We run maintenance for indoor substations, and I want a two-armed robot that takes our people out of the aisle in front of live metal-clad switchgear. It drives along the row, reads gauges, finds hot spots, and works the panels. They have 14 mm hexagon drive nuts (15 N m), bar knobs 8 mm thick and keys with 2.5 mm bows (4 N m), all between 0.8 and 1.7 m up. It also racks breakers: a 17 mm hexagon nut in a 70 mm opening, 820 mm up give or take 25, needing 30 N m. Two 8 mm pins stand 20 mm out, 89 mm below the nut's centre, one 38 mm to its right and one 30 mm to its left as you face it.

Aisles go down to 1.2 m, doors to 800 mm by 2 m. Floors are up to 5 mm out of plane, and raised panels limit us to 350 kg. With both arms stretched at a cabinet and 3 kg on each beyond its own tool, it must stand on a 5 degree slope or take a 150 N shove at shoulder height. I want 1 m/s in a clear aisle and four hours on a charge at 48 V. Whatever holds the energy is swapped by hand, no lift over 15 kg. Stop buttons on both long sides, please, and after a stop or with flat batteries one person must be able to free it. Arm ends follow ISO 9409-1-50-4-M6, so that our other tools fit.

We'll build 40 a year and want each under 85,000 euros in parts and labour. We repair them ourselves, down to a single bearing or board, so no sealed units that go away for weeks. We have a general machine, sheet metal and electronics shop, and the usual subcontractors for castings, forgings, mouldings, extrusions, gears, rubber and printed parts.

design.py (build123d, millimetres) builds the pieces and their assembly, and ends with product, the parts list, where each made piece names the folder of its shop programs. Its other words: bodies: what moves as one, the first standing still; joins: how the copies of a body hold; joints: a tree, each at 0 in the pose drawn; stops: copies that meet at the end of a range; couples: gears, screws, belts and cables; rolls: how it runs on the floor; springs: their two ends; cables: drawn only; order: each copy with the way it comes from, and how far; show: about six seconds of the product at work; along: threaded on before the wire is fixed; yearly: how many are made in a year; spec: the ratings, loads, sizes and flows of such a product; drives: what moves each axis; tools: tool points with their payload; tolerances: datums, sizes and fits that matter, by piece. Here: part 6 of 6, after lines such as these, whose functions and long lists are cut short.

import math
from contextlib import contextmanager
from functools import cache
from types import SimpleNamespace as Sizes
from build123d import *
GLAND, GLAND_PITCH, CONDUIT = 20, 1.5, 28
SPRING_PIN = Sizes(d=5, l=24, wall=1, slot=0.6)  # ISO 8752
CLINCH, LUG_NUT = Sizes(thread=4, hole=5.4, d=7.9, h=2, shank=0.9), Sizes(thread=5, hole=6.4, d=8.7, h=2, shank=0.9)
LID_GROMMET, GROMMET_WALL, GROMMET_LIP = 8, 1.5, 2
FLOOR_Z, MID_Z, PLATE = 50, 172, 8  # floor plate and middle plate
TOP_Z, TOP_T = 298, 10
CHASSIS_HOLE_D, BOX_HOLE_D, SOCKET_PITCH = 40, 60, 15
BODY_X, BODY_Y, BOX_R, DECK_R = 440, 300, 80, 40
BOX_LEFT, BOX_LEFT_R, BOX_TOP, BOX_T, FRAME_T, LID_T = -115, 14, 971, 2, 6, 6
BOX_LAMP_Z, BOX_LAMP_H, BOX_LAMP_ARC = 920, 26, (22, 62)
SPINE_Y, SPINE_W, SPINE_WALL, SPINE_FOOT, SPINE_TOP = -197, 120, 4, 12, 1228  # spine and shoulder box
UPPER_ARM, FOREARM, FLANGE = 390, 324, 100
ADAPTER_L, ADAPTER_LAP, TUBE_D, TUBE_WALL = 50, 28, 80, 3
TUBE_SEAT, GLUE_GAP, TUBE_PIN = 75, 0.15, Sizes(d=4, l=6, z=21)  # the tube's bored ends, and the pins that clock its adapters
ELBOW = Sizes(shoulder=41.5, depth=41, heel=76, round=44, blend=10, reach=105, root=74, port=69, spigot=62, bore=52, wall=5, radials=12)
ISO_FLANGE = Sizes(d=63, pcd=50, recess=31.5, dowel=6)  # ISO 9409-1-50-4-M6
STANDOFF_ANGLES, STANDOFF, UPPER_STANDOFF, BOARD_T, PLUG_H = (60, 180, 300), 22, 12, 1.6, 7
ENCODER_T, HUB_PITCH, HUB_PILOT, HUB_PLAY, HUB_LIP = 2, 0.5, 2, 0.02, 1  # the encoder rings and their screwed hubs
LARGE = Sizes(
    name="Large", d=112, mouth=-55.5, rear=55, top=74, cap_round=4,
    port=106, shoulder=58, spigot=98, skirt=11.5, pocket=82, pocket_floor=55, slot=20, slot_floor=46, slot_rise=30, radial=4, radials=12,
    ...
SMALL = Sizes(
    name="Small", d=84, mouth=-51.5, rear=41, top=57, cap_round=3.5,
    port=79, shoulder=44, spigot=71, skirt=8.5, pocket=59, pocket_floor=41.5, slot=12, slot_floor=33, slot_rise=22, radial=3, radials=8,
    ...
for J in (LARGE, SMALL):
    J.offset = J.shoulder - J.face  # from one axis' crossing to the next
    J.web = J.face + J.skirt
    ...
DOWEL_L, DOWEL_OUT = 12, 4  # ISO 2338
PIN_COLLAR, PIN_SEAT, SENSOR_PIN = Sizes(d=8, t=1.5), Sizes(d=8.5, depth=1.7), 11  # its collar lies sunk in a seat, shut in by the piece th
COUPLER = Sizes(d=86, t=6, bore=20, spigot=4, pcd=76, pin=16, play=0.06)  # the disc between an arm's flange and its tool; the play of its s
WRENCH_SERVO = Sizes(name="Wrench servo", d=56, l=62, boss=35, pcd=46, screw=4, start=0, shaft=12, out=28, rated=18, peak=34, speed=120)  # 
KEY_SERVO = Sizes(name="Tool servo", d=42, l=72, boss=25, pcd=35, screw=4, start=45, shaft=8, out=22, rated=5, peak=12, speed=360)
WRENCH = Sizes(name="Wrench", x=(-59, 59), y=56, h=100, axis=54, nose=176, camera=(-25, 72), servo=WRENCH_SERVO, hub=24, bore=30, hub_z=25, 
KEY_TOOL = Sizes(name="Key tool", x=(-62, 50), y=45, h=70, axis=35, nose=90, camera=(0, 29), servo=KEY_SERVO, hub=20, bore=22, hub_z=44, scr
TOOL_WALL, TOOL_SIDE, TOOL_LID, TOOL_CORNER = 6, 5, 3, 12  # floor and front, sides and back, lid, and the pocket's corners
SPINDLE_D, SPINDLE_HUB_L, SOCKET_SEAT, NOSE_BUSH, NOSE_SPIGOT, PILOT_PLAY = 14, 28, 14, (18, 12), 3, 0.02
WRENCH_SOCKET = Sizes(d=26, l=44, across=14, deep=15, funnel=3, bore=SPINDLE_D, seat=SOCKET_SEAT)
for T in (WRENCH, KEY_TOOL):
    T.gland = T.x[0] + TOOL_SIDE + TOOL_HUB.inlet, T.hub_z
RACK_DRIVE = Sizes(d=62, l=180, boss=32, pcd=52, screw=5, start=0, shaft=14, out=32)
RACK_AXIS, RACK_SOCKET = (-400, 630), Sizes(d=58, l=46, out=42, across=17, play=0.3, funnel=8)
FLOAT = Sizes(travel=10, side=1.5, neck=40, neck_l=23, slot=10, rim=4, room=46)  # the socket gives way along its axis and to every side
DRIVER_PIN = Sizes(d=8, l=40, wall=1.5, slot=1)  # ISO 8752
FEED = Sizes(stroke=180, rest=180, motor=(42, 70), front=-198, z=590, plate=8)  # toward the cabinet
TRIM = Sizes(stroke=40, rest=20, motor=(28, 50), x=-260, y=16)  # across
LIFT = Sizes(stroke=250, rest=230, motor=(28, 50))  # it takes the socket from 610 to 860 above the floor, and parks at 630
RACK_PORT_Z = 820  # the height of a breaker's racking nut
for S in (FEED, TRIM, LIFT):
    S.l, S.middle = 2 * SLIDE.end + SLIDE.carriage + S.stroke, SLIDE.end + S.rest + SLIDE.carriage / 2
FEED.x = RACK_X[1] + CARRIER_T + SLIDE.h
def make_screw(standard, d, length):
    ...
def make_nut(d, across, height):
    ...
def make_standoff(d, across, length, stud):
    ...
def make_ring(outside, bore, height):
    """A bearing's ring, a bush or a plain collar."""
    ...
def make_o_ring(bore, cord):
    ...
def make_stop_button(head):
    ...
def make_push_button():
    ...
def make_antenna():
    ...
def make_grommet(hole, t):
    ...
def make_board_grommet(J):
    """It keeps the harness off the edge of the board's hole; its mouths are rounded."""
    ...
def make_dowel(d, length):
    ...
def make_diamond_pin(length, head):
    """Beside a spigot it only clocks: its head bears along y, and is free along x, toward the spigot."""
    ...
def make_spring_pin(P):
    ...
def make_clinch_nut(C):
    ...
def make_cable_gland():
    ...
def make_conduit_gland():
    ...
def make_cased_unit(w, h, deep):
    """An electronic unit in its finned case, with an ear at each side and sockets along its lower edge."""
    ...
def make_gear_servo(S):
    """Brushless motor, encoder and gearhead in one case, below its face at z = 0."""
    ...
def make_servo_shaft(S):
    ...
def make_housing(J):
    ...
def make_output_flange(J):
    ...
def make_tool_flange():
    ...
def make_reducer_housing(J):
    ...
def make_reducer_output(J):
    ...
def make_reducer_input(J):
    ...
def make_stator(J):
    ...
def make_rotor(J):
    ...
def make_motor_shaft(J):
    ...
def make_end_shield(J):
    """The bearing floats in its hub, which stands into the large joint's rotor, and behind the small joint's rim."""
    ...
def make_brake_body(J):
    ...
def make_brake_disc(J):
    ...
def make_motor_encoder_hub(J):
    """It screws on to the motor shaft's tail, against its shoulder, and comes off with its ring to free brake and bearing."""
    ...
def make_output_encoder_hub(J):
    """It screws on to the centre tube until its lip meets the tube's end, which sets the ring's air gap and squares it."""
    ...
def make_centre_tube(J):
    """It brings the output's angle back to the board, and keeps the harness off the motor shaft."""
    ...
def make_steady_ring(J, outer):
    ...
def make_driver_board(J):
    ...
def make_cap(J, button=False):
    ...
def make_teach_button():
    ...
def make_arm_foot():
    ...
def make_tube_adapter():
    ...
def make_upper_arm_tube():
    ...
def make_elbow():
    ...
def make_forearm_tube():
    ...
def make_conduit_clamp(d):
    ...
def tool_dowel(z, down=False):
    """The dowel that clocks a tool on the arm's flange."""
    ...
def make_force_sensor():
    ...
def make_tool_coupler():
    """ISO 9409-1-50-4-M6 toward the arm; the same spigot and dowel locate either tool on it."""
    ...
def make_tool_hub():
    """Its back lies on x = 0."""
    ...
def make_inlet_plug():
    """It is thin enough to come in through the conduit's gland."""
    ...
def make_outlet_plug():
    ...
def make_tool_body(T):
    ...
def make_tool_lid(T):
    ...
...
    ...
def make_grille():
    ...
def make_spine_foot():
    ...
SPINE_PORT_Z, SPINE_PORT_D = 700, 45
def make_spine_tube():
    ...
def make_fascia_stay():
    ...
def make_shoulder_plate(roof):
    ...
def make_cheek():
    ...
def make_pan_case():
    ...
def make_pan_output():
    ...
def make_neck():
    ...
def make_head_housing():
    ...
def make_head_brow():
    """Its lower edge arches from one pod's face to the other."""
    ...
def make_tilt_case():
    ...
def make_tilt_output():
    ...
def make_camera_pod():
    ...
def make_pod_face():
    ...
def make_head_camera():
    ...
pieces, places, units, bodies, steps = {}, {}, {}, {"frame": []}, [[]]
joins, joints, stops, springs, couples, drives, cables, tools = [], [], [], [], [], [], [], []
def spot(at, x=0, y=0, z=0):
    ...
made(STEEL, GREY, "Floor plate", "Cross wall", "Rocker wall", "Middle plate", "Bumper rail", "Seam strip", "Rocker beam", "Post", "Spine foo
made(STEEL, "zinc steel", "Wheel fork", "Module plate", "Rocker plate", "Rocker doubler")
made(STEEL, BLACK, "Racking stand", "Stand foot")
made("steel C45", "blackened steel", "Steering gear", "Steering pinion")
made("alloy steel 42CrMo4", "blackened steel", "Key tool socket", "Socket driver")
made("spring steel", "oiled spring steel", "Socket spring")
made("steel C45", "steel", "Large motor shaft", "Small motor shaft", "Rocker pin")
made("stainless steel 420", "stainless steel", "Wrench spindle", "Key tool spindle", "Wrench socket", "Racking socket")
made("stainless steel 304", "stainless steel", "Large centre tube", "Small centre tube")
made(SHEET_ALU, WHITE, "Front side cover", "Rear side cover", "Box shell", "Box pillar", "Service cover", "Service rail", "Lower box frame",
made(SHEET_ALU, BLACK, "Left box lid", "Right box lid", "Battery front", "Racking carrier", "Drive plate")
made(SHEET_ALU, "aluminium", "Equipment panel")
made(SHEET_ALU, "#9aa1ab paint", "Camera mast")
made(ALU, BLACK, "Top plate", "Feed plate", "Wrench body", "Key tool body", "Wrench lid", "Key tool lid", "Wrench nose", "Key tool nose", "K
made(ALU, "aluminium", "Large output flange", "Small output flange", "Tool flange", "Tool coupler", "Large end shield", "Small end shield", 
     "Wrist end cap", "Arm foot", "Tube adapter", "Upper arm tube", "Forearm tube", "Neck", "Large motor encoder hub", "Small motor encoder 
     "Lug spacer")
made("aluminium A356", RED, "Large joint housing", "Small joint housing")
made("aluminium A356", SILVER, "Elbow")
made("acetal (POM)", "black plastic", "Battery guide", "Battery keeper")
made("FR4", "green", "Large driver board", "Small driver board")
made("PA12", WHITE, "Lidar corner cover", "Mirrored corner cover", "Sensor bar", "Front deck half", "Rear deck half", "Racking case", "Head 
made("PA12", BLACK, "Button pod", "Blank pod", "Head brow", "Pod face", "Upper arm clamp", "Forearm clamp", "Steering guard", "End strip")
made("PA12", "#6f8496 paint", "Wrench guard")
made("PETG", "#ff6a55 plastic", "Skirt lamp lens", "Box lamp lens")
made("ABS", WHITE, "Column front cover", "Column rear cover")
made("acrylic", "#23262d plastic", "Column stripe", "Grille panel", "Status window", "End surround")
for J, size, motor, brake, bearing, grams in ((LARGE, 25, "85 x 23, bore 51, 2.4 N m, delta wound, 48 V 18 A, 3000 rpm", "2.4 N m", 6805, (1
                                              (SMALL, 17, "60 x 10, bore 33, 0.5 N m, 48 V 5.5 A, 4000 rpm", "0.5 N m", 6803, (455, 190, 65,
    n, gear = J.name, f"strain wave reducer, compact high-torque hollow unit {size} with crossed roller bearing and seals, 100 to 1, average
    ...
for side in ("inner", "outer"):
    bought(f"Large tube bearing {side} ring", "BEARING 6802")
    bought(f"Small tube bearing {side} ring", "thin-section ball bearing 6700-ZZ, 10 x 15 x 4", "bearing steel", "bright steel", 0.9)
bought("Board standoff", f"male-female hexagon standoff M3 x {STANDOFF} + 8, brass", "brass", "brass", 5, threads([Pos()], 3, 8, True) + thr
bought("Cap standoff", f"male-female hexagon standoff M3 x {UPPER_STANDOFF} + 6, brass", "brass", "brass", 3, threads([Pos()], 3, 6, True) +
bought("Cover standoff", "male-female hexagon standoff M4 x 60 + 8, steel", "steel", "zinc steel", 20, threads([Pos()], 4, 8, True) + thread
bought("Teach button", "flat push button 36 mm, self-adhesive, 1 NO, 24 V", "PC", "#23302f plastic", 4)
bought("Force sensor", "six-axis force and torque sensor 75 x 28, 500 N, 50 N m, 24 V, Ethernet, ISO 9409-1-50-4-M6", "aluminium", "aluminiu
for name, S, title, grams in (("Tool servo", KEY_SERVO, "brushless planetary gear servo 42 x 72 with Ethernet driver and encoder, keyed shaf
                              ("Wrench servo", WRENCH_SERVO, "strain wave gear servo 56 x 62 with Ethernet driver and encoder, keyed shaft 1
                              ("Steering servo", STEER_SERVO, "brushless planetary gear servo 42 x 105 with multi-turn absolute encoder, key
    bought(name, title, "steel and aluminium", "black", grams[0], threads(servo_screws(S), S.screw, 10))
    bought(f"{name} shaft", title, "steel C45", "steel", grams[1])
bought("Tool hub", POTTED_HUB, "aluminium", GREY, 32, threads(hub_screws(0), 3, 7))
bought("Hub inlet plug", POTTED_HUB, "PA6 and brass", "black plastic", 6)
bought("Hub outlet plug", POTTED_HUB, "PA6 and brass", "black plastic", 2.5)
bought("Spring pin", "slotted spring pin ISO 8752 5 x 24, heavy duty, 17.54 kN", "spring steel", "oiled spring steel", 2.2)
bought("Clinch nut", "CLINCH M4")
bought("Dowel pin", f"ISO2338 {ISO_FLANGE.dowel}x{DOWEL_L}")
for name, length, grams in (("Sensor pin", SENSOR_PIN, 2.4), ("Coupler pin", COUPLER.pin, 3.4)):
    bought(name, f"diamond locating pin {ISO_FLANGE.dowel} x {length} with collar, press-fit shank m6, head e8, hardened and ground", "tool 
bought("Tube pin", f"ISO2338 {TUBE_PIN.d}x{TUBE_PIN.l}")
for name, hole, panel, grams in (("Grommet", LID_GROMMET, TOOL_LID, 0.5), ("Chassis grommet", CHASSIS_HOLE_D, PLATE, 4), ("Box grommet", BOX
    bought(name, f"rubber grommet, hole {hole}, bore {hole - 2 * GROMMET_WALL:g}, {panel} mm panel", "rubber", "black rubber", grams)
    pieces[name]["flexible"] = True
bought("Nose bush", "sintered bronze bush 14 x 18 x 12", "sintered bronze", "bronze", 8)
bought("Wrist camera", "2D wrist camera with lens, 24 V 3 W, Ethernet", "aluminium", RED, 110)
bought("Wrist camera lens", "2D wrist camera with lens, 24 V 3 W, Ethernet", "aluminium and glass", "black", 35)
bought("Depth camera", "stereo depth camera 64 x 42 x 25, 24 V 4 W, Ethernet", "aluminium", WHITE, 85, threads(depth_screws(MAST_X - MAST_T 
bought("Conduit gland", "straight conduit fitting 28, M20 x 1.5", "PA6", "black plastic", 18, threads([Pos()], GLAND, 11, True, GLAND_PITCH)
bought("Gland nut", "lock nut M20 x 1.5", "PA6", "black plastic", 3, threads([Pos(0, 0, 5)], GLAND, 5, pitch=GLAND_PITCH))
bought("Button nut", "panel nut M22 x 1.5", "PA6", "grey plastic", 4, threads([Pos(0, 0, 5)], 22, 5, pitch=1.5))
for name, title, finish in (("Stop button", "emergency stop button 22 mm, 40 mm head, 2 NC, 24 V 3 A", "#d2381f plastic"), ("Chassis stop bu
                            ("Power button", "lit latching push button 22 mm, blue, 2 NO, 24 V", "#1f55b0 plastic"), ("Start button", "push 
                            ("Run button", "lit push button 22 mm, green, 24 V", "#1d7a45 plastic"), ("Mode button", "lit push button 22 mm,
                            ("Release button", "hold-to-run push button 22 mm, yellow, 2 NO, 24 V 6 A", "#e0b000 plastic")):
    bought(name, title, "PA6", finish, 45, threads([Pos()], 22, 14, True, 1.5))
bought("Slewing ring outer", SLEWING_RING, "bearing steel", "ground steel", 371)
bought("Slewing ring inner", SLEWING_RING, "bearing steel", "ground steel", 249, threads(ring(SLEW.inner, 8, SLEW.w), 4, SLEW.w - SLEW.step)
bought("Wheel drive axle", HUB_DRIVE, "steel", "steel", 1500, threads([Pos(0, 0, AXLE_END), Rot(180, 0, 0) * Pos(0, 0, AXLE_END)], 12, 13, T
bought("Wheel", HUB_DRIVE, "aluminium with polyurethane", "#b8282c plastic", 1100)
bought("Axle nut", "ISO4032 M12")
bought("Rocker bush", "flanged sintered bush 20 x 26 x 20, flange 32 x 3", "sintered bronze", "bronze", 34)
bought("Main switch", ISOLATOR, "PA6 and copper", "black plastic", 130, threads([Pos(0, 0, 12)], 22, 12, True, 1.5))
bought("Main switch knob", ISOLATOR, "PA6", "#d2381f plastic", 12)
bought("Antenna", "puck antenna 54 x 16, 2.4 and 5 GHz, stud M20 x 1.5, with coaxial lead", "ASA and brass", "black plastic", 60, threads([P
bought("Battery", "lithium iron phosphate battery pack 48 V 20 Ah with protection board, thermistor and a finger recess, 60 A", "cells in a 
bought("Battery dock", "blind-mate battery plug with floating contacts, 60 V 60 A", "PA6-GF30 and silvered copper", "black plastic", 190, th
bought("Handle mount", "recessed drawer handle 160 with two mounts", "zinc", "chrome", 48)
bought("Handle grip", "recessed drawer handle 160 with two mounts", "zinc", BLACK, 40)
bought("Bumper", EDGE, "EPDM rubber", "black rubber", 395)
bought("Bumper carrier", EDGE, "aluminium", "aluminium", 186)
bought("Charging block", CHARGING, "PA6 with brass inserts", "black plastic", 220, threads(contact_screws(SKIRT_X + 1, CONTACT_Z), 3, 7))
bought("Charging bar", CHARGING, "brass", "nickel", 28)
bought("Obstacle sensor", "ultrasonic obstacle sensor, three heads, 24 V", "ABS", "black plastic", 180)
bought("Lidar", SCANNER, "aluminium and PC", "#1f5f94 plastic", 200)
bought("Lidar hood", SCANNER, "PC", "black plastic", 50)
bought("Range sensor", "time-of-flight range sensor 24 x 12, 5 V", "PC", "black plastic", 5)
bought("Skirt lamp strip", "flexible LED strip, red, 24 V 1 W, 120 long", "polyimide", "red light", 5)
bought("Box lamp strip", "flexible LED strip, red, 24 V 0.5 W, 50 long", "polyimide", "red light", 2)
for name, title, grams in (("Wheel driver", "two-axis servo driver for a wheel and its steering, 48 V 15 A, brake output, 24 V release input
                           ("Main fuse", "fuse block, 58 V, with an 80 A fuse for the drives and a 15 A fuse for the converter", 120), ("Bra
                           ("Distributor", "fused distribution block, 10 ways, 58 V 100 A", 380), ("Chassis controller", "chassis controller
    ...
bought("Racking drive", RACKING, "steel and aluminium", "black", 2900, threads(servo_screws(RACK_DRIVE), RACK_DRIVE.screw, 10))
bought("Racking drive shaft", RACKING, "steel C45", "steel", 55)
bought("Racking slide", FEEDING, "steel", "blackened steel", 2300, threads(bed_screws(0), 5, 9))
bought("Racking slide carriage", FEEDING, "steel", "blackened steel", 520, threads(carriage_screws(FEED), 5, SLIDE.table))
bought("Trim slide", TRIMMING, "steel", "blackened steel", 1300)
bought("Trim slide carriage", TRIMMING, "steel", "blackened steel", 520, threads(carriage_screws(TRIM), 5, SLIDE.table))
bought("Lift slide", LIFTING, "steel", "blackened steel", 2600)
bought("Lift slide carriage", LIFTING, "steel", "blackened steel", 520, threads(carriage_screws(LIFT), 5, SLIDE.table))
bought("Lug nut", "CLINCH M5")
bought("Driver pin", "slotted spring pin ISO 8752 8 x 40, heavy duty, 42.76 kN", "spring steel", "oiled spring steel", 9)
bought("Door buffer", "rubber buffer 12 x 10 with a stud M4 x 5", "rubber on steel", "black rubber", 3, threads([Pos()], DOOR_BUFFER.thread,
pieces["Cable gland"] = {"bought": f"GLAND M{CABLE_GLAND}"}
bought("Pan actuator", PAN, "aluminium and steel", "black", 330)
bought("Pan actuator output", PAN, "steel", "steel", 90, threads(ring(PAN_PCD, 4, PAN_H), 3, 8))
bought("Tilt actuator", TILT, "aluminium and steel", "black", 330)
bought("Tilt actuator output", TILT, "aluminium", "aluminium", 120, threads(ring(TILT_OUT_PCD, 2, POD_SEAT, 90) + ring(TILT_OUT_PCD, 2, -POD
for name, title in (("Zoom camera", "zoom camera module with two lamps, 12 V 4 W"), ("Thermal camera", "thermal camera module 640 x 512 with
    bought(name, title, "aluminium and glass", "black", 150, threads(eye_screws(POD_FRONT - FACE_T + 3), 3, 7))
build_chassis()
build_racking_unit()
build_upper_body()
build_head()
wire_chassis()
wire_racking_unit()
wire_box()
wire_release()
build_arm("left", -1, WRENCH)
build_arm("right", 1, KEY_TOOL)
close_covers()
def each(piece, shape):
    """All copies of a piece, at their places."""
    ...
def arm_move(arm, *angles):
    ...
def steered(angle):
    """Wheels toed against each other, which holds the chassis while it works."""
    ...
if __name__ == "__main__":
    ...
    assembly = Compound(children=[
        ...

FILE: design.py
        *each("Sensor bar", make_sensor_bar()),  # Sensor bar
        *each("Range sensor", make_range_sensor()),  # Range sensor
        *each("Start button", make_push_button()),  # Start button
        *each("Power button", make_push_button()),  # Power button
        *each("Run button", make_push_button()),  # Run button
        *each("Mode button", make_push_button()),  # Mode button
        *each("Release button", make_push_button()),  # Release button
        *each("Chassis stop button", make_stop_button(36)),  # Chassis stop button
        *each("Stop button", make_stop_button(40)),  # Stop button
        *each("Button nut", make_ring(29, 22, 5)),  # Button nut
        *each("Battery", make_battery()),  # Battery
        *each("Battery dock", make_battery_dock()),  # Battery dock
        *each("Battery guide", make_battery_guide()),  # Battery guide
        *each("Battery keeper", make_battery_keeper()),  # Battery keeper
        *each("Steering guard", make_steering_guard()),  # Steering guard
        *each("Battery front", make_battery_front()),  # Battery front
        *each("Handle mount", make_handle_mount()),  # Handle mount
        *each("Handle grip", make_handle_grip()),  # Handle grip
        *each("Spine foot", make_spine_foot()),  # Spine foot
        *each("Spine tube", make_spine_tube()),  # Spine tube
        *each("Fascia stay", make_fascia_stay()),  # Fascia stay
        *each("Shoulder floor", make_shoulder_plate(False)),  # Shoulder floor
        *each("Shoulder cheek", make_cheek()),  # Shoulder cheek
        *each("Shoulder roof", make_shoulder_plate(True)),  # Shoulder roof
        *each("Cover standoff", make_standoff(4, 7, 60, 8)),  # Cover standoff
        *each("Equipment panel", make_equipment_panel()),  # Equipment panel
        *each("Arm controller", make_cased_unit(*PANEL_UNITS["Arm controller"][0])),  # Arm controller
        *each("Computer", make_cased_unit(*PANEL_UNITS["Computer"][0])),  # Computer
        *each("Ethernet switch", make_cased_unit(*PANEL_UNITS["Ethernet switch"][0])),  # Ethernet switch
        *each("Safety controller", make_cased_unit(*PANEL_UNITS["Safety controller"][0])),  # Safety controller
        *each("Converter", make_cased_unit(*PANEL_UNITS["Converter"][0])),  # Converter
        *each("Radio", make_cased_unit(*PANEL_UNITS["Radio"][0])),  # Radio
        *each("Fuse block", make_cased_unit(*PANEL_UNITS["Fuse block"][0])),  # Fuse block
        *each("Release unit", make_cased_unit(*PANEL_UNITS["Release unit"][0])),  # Release unit
        *each("Antenna", make_antenna()),  # Antenna
        *each("Column fascia", make_fascia()),  # Column fascia
        *each("Grille panel", make_grille()),  # Grille panel
        *each("Lower box frame", make_box_frame(False)),  # Lower box frame
        *each("Upper box frame", make_box_frame(True)),  # Upper box frame
        *each("Service rail", make_service_rail()),  # Service rail
        *each("Box shell", make_box_shell()),  # Box shell
        *each("Box pillar", make_box_pillar()),  # Box pillar
        *each("Box lamp lens", make_lamp_lens(BOX_R, LAMP_SPAN["Box"], BOX_LAMP_H, BOX_T)),  # Box lamp lens
        *each("Box lamp strip", make_lamp_strip(BOX_R - BOX_T - 2.1, LAMP_SPAN["Box"])),  # Box lamp strip
        *each("Status window", make_status_window()),  # Status window
        *each("Service cover", make_service_cover()),  # Service cover
        *each("Left box lid", make_box_lid(-1)),  # Left box lid
        *each("Right box lid", make_box_lid(1)),  # Right box lid
        *each("Column front cover", make_column_cover(True)),  # Column front cover
        *each("Column rear cover", make_column_cover(False)),  # Column rear cover
        *each("Column stripe", make_column_stripe()),  # Column stripe
        *each("Conduit gland", make_conduit_gland()),  # Conduit gland
        *each("Gland nut", make_nut(GLAND, 26, 5)),  # Gland nut
        *each("Front deck half", make_deck_half(-1)),  # Front deck half
        *each("Rear deck half", make_deck_half(1)),  # Rear deck half
        *each("Racking case", make_racking_case()),  # Racking case
        *each("Racking drive", make_racking_drive()),  # Racking drive
        *each("Racking drive shaft", make_servo_shaft(RACK_DRIVE)),  # Racking drive shaft
        *each("Racking carrier", make_racking_carrier()),  # Racking carrier
        *each("Racking slide", make_slide_bed(FEED)),  # Racking slide
        *each("Racking slide carriage", make_slide_carriage(FEED)),  # Racking slide carriage
        *each("Trim slide", make_slide_bed(TRIM)),  # Trim slide
        *each("Trim slide carriage", make_slide_carriage(TRIM)),  # Trim slide carriage

        *each("Feed plate", make_feed_plate()),  # Feed plate
        *each("Lift slide", make_slide_bed(LIFT)),  # Lift slide
        *each("Lift slide carriage", make_slide_carriage(LIFT)),  # Lift slide carriage
        *each("Stand foot", make_stand_foot()),  # Stand foot
        *each("Drive plate", make_drive_plate()),  # Drive plate
        *each("Lug nut", make_clinch_nut(LUG_NUT)),  # Lug nut
        *each("Lug spacer", make_lug_spacer()),  # Lug spacer
        *each("Socket driver", make_socket_driver()),  # Socket driver
        *each("Driver pin", make_spring_pin(DRIVER_PIN)),  # Driver pin
        *each("Door buffer", make_door_buffer()),  # Door buffer
        *each("Socket spring", make_socket_spring()),  # Socket spring
        *each("Cable gland", make_cable_gland()),  # Cable gland
        *each("Racking socket", make_racking_socket()),  # Racking socket
        *each("Reaction lug", make_reaction_lug()),  # Reaction lug
        *each("Racking stand", make_racking_stand()),  # Racking stand
        *each("Pan actuator", make_pan_case()),  # Pan actuator
        *each("Pan actuator output", make_pan_output()),  # Pan actuator output
        *each("Neck", make_neck()),  # Neck
        *each("Head housing", make_head_housing()),  # Head housing
        *each("Head brow", make_head_brow()),  # Head brow
        *each("Tilt actuator", make_tilt_case()),  # Tilt actuator
        *each("Tilt actuator output", make_tilt_output()),  # Tilt actuator output
        *each("Camera pod", make_camera_pod()),  # Camera pod
        *each("Pod face", make_pod_face()),  # Pod face
        *each("Zoom camera", make_head_camera()),  # Zoom camera
        *each("Thermal camera", make_head_camera()),  # Thermal camera
        *each("Arm foot", make_arm_foot()),  # Arm foot
        *each("Large joint housing", make_housing(LARGE)),  # Large joint housing
        *each("Small joint housing", make_housing(SMALL)),  # Small joint housing
        *each("Large reducer housing", make_reducer_housing(LARGE)),  # Large reducer housing
        *each("Small reducer housing", make_reducer_housing(SMALL)),  # Small reducer housing
        *each("Large reducer output", make_reducer_output(LARGE)),  # Large reducer output
        *each("Small reducer output", make_reducer_output(SMALL)),  # Small reducer output
        *each("Large reducer input", make_reducer_input(LARGE)),  # Large reducer input
        *each("Small reducer input", make_reducer_input(SMALL)),  # Small reducer input
        *each("Large stator", make_stator(LARGE)),  # Large stator
        *each("Small stator", make_stator(SMALL)),  # Small stator
        *each("Large rotor", make_rotor(LARGE)),  # Large rotor
        *each("Small rotor", make_rotor(SMALL)),  # Small rotor
        *each("Large motor shaft", make_motor_shaft(LARGE)),  # Large motor shaft
        *each("Small motor shaft", make_motor_shaft(SMALL)),  # Small motor shaft
        *each("Large bearing inner ring", make_ring(LARGE.rings[0], LARGE.bearing[0], LARGE.bearing[2])),  # Large bearing inner ring
        *each("Small bearing inner ring", make_ring(SMALL.rings[0], SMALL.bearing[0], SMALL.bearing[2])),  # Small bearing inner ring
        *each("Large bearing outer ring", make_ring(LARGE.bearing[1], LARGE.rings[0] + 0.4, LARGE.bearing[2])),  # Large bearing outer ring
        *each("Small bearing outer ring", make_ring(SMALL.bearing[1], SMALL.rings[0] + 0.4, SMALL.bearing[2])),  # Small bearing outer ring
        *each("Large end shield", make_end_shield(LARGE)),  # Large end shield
        *each("Small end shield", make_end_shield(SMALL)),  # Small end shield
        *each("Large brake", make_brake_body(LARGE)),  # Large brake
        *each("Small brake", make_brake_body(SMALL)),  # Small brake
        *each("Large brake disc", make_brake_disc(LARGE)),  # Large brake disc
        *each("Small brake disc", make_brake_disc(SMALL)),  # Small brake disc
        *each("Large motor encoder hub", make_motor_encoder_hub(LARGE)),  # Large motor encoder hub
        *each("Small motor encoder hub", make_motor_encoder_hub(SMALL)),  # Small motor encoder hub
        *each("Large output encoder hub", make_output_encoder_hub(LARGE)),  # Large output encoder hub
        *each("Small output encoder hub", make_output_encoder_hub(SMALL)),  # Small output encoder hub
        *each("Large motor encoder ring", make_ring(*LARGE.motor_ring, ENCODER_T)),  # Large motor encoder ring
        *each("Small motor encoder ring", make_ring(*SMALL.motor_ring, ENCODER_T)),  # Small motor encoder ring
        *each("Large output encoder ring", make_ring(*LARGE.output_ring, ENCODER_T)),  # Large output encoder ring
        *each("Small output encoder ring", make_ring(*SMALL.output_ring, ENCODER_T)),  # Small output encoder ring
        *each("Large board grommet", make_board_grommet(LARGE)),  # Large board grommet
        *each("Small board grommet", make_board_grommet(SMALL)),  # Small board grommet
        *each("Large output flange", make_output_flange(LARGE)),  # Large output flange
        *each("Small output flange", make_output_flange(SMALL)),  # Small output flange
        *each("Large output seal", make_o_ring(LARGE.flange - 3, 2)),  # Large output seal
        *each("Small output seal", make_o_ring(SMALL.flange - 3, 2)),  # Small output seal
        *each("Large centre tube", make_centre_tube(LARGE)),  # Large centre tube
        *each("Small centre tube", make_centre_tube(SMALL)),  # Small centre tube
        *each("Large tube bearing inner ring", make_steady_ring(LARGE, False)),  # Large tube bearing inner ring
        *each("Small tube bearing inner ring", make_steady_ring(SMALL, False)),  # Small tube bearing inner ring
        *each("Large tube bearing outer ring", make_steady_ring(LARGE, True)),  # Large tube bearing outer ring
        *each("Small tube bearing outer ring", make_steady_ring(SMALL, True)),  # Small tube bearing outer ring
        *each("Board standoff", make_standoff(3, 5.5, STANDOFF, 8)),  # Board standoff
        *each("Large driver board", make_driver_board(LARGE)),  # Large driver board
        *each("Small driver board", make_driver_board(SMALL)),  # Small driver board
        *each("Large cap", make_cap(LARGE)),  # Large cap
        *each("Small cap", make_cap(SMALL)),  # Small cap
        *each("Large cap seal", make_o_ring(LARGE.d - 6.5, 1.5)),  # Large cap seal
        *each("Small cap seal", make_o_ring(SMALL.d - 6.5, 1.5)),  # Small cap seal
        *each("Cap standoff", make_standoff(3, 5.5, UPPER_STANDOFF, 6)),  # Cap standoff
        *each("Wrist end cap", make_cap(SMALL, True)),  # Wrist end cap
        *each("Teach button", make_teach_button()),  # Teach button
        *each("Tool flange", make_tool_flange()),  # Tool flange
        *each("Tube adapter", make_tube_adapter()),  # Tube adapter
        *each("Upper arm tube", make_upper_arm_tube()),  # Upper arm tube
        *each("Upper arm clamp", make_conduit_clamp(TUBE_D)),  # Upper arm clamp
        *each("Elbow", make_elbow()),  # Elbow
        *each("Forearm tube", make_forearm_tube()),  # Forearm tube
        *each("Forearm clamp", make_conduit_clamp(ELBOW.port)),  # Forearm clamp
        *each("Force sensor", make_force_sensor()),  # Force sensor
        *each("Tool coupler", make_tool_coupler()),  # Tool coupler
        *each("Wrench body", make_tool_body(WRENCH)),  # Wrench body
        *each("Wrench lid", make_tool_lid(WRENCH)),  # Wrench lid
        *each("Wrench nose", make_nose(WRENCH)),  # Wrench nose
        *each("Wrench spindle", make_spindle(WRENCH)),  # Wrench spindle
        *each("Wrench socket", make_socket(WRENCH_SOCKET)),  # Wrench socket
        *each("Wrench guard", make_rib_plate()),  # Wrench guard
        *each("Key tool body", make_tool_body(KEY_TOOL)),  # Key tool body
        *each("Key tool lid", make_tool_lid(KEY_TOOL)),  # Key tool lid
        *each("Key tool nose", make_nose(KEY_TOOL)),  # Key tool nose
        *each("Key tool bell", make_bell()),  # Key tool bell
        *each("Key tool spindle", make_spindle(KEY_TOOL)),  # Key tool spindle
        *each("Key tool socket", make_key_socket()),  # Key tool socket
        *each("Camera mast", make_camera_mast()),  # Camera mast
        *each("Depth camera", make_depth_camera()),  # Depth camera
        *each("Tool servo", make_gear_servo(KEY_SERVO)),  # Tool servo
        *each("Tool servo shaft", make_servo_shaft(KEY_SERVO)),  # Tool servo shaft
        *each("Wrench servo", make_gear_servo(WRENCH_SERVO)),  # Wrench servo
        *each("Wrench servo shaft", make_servo_shaft(WRENCH_SERVO)),  # Wrench servo shaft
        *each("Tool hub", make_tool_hub()),  # Tool hub
        *each("Hub inlet plug", make_inlet_plug()),  # Hub inlet plug
        *each("Hub outlet plug", make_outlet_plug()),  # Hub outlet plug
        *each("Spring pin", make_spring_pin(SPRING_PIN)),  # Spring pin
        *each("Clinch nut", make_clinch_nut(CLINCH)),  # Clinch nut
        *each("Nose bush", make_ring(NOSE_BUSH[0], SPINDLE_D, NOSE_BUSH[1])),  # Nose bush
        *each("Wrist camera", make_wrist_camera()),  # Wrist camera
        *each("Wrist camera lens", make_camera_lens()),  # Wrist camera lens
        *each("Grommet", make_grommet(LID_GROMMET, TOOL_LID)),  # Grommet
        *each("Chassis grommet", make_grommet(CHASSIS_HOLE_D, PLATE)),  # Chassis grommet
        *each("Box grommet", make_grommet(BOX_HOLE_D, TOP_T)),  # Box grommet
        *each("Spine grommet", make_grommet(SPINE_PORT_D, SPINE_WALL)),  # Spine grommet
        *each("Dowel pin", make_dowel(ISO_FLANGE.dowel, DOWEL_L)),  # Dowel pin
        *each("Sensor pin", make_diamond_pin(SENSOR_PIN, DOWEL_OUT)),  # Sensor pin
        *each("Coupler pin", make_diamond_pin(COUPLER.pin, (COUPLER.pin - COUPLER.t) / 2)),  # Coupler pin
        *each("Tube pin", make_dowel(TUBE_PIN.d, TUBE_PIN.l)),  # Tube pin
        *each("Button screw M3x25", make_screw("ISO7380", 3, 25)),  # Button screw M3x25
        *each("Button screw M3x8", make_screw("ISO7380", 3, 8)),  # Button screw M3x8
        *each("Button screw M4x10", make_screw("ISO7380", 4, 10)),  # Button screw M4x10
        *each("Button screw M4x12", make_screw("ISO7380", 4, 12)),  # Button screw M4x12
        *each("Button screw M4x8", make_screw("ISO7380", 4, 8)),  # Button screw M4x8
        *each("Button screw M5x16", make_screw("ISO7380", 5, 16)),  # Button screw M5x16
        *each("Button screw M5x50", make_screw("ISO7380", 5, 50)),  # Button screw M5x50
        *each("Cap screw M2.5x16", make_screw("ISO4762", 2.5, 16)),  # Cap screw M2.5x16
        *each("Cap screw M3x10", make_screw("ISO4762", 3, 10)),  # Cap screw M3x10
        *each("Cap screw M3x12", make_screw("ISO4762", 3, 12)),  # Cap screw M3x12
        *each("Cap screw M3x14", make_screw("ISO4762", 3, 14)),  # Cap screw M3x14
        *each("Cap screw M3x18", make_screw("ISO4762", 3, 18)),  # Cap screw M3x18
        *each("Cap screw M3x20", make_screw("ISO4762", 3, 20)),  # Cap screw M3x20
        *each("Cap screw M4x10", make_screw("ISO4762", 4, 10)),  # Cap screw M4x10
        *each("Cap screw M4x12", make_screw("ISO4762", 4, 12)),  # Cap screw M4x12
        *each("Cap screw M4x16", make_screw("ISO4762", 4, 16)),  # Cap screw M4x16
        *each("Cap screw M4x18", make_screw("ISO4762", 4, 18)),  # Cap screw M4x18
        *each("Cap screw M4x50", make_screw("ISO4762", 4, 50)),  # Cap screw M4x50
        *each("Cap screw M4x8", make_screw("ISO4762", 4, 8)),  # Cap screw M4x8
        *each("Cap screw M5x10", make_screw("ISO4762", 5, 10)),  # Cap screw M5x10
        *each("Cap screw M5x12", make_screw("ISO4762", 5, 12)),  # Cap screw M5x12
        *each("Cap screw M5x14", make_screw("ISO4762", 5, 14)),  # Cap screw M5x14
        *each("Cap screw M5x16", make_screw("ISO4762", 5, 16)),  # Cap screw M5x16
        *each("Cap screw M5x18", make_screw("ISO4762", 5, 18)),  # Cap screw M5x18
        *each("Cap screw M5x20", make_screw("ISO4762", 5, 20)),  # Cap screw M5x20
        *each("Cap screw M6x16", make_screw("ISO4762", 6, 16)),  # Cap screw M6x16
        *each("Cap screw M6x18", make_screw("ISO4762", 6, 18)),  # Cap screw M6x18
        *each("Cap screw M8x20", make_screw("ISO4762", 8, 20)),  # Cap screw M8x20
        *each("Cap screw M8x35", make_screw("ISO4762", 8, 35)),  # Cap screw M8x35
        *each("Countersunk screw M3x10", make_screw("ISO10642", 3, 10)),  # Countersunk screw M3x10
        *each("Countersunk screw M3x8", make_screw("ISO10642", 3, 8)),  # Countersunk screw M3x8
        *each("Countersunk screw M4x10", make_screw("ISO10642", 4, 10)),  # Countersunk screw M4x10
        *each("Countersunk screw M4x12", make_screw("ISO10642", 4, 12)),  # Countersunk screw M4x12
        *each("Countersunk screw M4x16", make_screw("ISO10642", 4, 16)),  # Countersunk screw M4x16
        *each("Countersunk screw M4x20", make_screw("ISO10642", 4, 20)),  # Countersunk screw M4x20
        *each("Countersunk screw M5x10", make_screw("ISO10642", 5, 10)),  # Countersunk screw M5x10
        *each("Countersunk screw M5x12", make_screw("ISO10642", 5, 12)),  # Countersunk screw M5x12
        *each("Countersunk screw M5x16", make_screw("ISO10642", 5, 16)),  # Countersunk screw M5x16
        *each("Countersunk screw M5x20", make_screw("ISO10642", 5, 20)),  # Countersunk screw M5x20
        *each("Countersunk screw M8x25", make_screw("ISO10642", 8, 25)),  # Countersunk screw M8x25
        *each("Countersunk screw M8x30", make_screw("ISO10642", 8, 30)),  # Countersunk screw M8x30
        *each("Set screw M4x5", make_screw("ISO4026", 4, 5)),  # Set screw M4x5
        *each("Set screw M4x6", make_screw("ISO4026", 4, 6)),  # Set screw M4x6
        *each("Set screw M5x12", make_screw("ISO4026", 5, 12)),  # Set screw M5x12
        *each("Set screw M5x16", make_screw("ISO4026", 5, 16)),  # Set screw M5x16
        *each("Tapping screw 3.5x16", make_screw("TAPPING", 3.5, 16)),  # Tapping screw 3.5x16
        *each("Tapping screw 3.5x22", make_screw("TAPPING", 3.5, 22)),  # Tapping screw 3.5x22
        *each("Tapping screw 3.5x9.5", make_screw("TAPPING", 3.5, 9.5)),  # Tapping screw 3.5x9.5
    ])

product = {
    "name": "Dual-arm switchgear inspection robot",
    "yearly": 40,
    "pieces": pieces,
    "bodies": bodies,
    "joins": joins,
    "joints": joints,
    "stops": stops,
    "springs": springs,
    "couples": couples,
    "drives": drives,
    "tools": tools,
    "rolls": {"along": [1, 0, 0], "wheels": [[f"roll {n}", f"Wheel-{n}"] for n in range(1, 5)]},
    # 48 V, 80 A: two packs (10 mm2 and a data lead each, through their docks) and the charging block (4 mm2) meet in the combiner, each behind a fuse of its own
    #   (60, 60 and 25 A); its ideal diodes keep one pack from emptying into the other. The main switch in the rear cover cuts off all that follows (16 mm2).
    #   The converter hangs on the main fuse block's 15 A fuse, and runs only while the power button closes its enable input. The drives hang on the distributor,
    #   behind the 80 A fuse and two contactors in series, each on a fuse of its own: four wheel drivers (15 A, 1.5 mm2), two arm controllers (25 A, 4 mm2),
    #   the racking unit (10 A, 1 mm2) and the brake resistor.
    # 24 V, 20 A, from the converter (2.5 mm2) through the fuse block: computer (7.5 A, 1 mm2), switch and release unit (2 A, 0.5 mm2 each) and safety controller (7.5 A, 1 mm2);
    #   through that one's current-limited outputs, the head's two actuators and the chassis controller, which feeds lidars, obstacle sensor, skirt lamps and, at 5 V, the range sensors.
    # 12 V, 5 A, from the converter through the fuse block (2 A): the radio, whose antenna stands on the lid. The computer feeds the head's cameras and the box's lamp,
    #   and commands the pan actuator by a CAN lead of its own, the tilt actuator by a pair in the cameras' cable.
    # Each wheel driver runs one hub motor with its brake and encoder, and one steering servo; CAN from the chassis controller, as for the combiner and the racking unit,
    #   whose three slides and drive have their drivers built in and pass 48 V and CAN from one to the next.
    # Each arm controller feeds its six driver boards in a chain through the hollow shafts, and shares 25 A (40 A for a second) among them. Each pole has five 0.75 mm2
    #   PTFE leads on five 8.5 A contacts as far as J3, and three for the wrist's 17 A; a CAN pair runs with them, and ends in a terminating plug on the last board.
    #   A board drives its motor's three phases, holds its brake open with 48 V at half duty, and reads both encoder rings. All carry the teach button's socket; only the last one's is used.
    # The tool cable (24 V, 10 A, 1.5 mm2, and Ethernet, from the arm controller) runs in the black conduit and plugs into the tool's hub,
    #   which has a fused outlet each for the servo, the wrist camera, and the force sensor or the depth camera.
    # Stop circuit, two channels: the buttons on the column and on the box's back go to the safety controller; the chassis' button, both bumpers and all four lidars' safe
    #   outputs reach it through the chassis controller's safe inputs. Each channel drops one contactor and reads its mirror contact; that and the head's switched supply
    #   take the torque off all drives and let their brakes close. The wheels are held to a safely limited 0.05 m/s, from which they should stop in 6 mm, or 9.7 if they roll free for 50 ms before the brakes grip, within the bumper's travel of 10.
    #   They may run at 1.2 m/s only lengthwise, while both arm controllers report their arms folded within the bumper and all four lidars find a field free to 800 mm past the bumper;
    #   from there they should stop in 470 mm on the level and 770 down a 5 degree slope, with 0.1 s of delay, half of it rolling free. The range sensors only warn.
    # Release, 24 V, 4 A (1 mm2), from the release unit's own cells, so that it works after a stop and with flat packs; each of its buttons acts only while it is held.
    #   Two feed one arm each, through its controller and harness: the boards open the six brakes and short the windings, so the arm can be pushed away and only sinks slowly.
    #   The third sets the wheels straight and opens their brakes for pushing. The fourth bridges bumpers and lidars, never a stop button, to back off at 0.05 m/s.
    "cables": cables,
    "order": steps[0],
    "show": [
        {"move": {"roll": 400, "head pan": -55, "head tilt": 15}, "seconds": 1},  # it drives along the aisle and looks for the panel
        {"move": {**arm_move("left", 14, 22, -24, 18, -16, 30), **steered(32), "head pan": -25, "head tilt": -12, "racking cross": 14, "racking lift": RACK_PORT_Z - RACK_AXIS[1]},
         "seconds": 2},  # it parks, sets the wrench on a drive nut and raises the racking socket to the breaker's port
        {"move": {"left spindle": 150, "racking feed": FEED.stroke, "socket float": FLOAT.travel - 2, **arm_move("right", -12, -16, 38, -24, 18, -30), "head pan": 35}, "seconds": 1.5},
        {"move": {"right spindle": 180, "right J6": 15, "racking": 200, "socket float": 0}, "seconds": 0.9},  # it turns a key; the socket drops on to its nut and starts to rack the breaker
        {"move": {**arm_move("left", 0, 0, 0, 0, 0, 0), **arm_move("right", 0, 0, 0, 0, 0, 0), **steered(0), "racking feed": 0, "head pan": 0, "head tilt": 0}, "seconds": 1.5},
        {"move": {"roll": 0, "racking cross": 0, "racking lift": 0}, "seconds": 2},
    ],
    "tolerances": {
        "Tool coupler": {"general": "ISO 2768-mK", "datums": [[0, ISO_FLANGE.pcd / 2, 0], [(ISO_FLANGE.recess - COUPLER.play) / 2, 0, -COUPLER.spigot / 2]], "features": [{"at": spot(*tool_dowel(COUPLER.t / 2)), "size": "H7", "position": 0.03}]},
        "Tool flange": {"general": "ISO 2768-mK", "datums": [[ISO_FLANGE.d / 2 - 3, 0, -FLANGE], [ISO_FLANGE.recess / 2, 0, 2 - FLANGE]], "features": [{"at": [0, ISO_FLANGE.pcd / 2, 4 - FLANGE], "size": "H7", "position": 0.03}]},
        "together": [["Reaction lug", "Lug spacer"], ["Lug spacer", "Drive plate"]],  # the three are bolted up, both dowel holes are reamed through the stack, and they stay a set
    },
    "spec": {"grams": 260000, "volts": 48, "run_hours": 4},
}
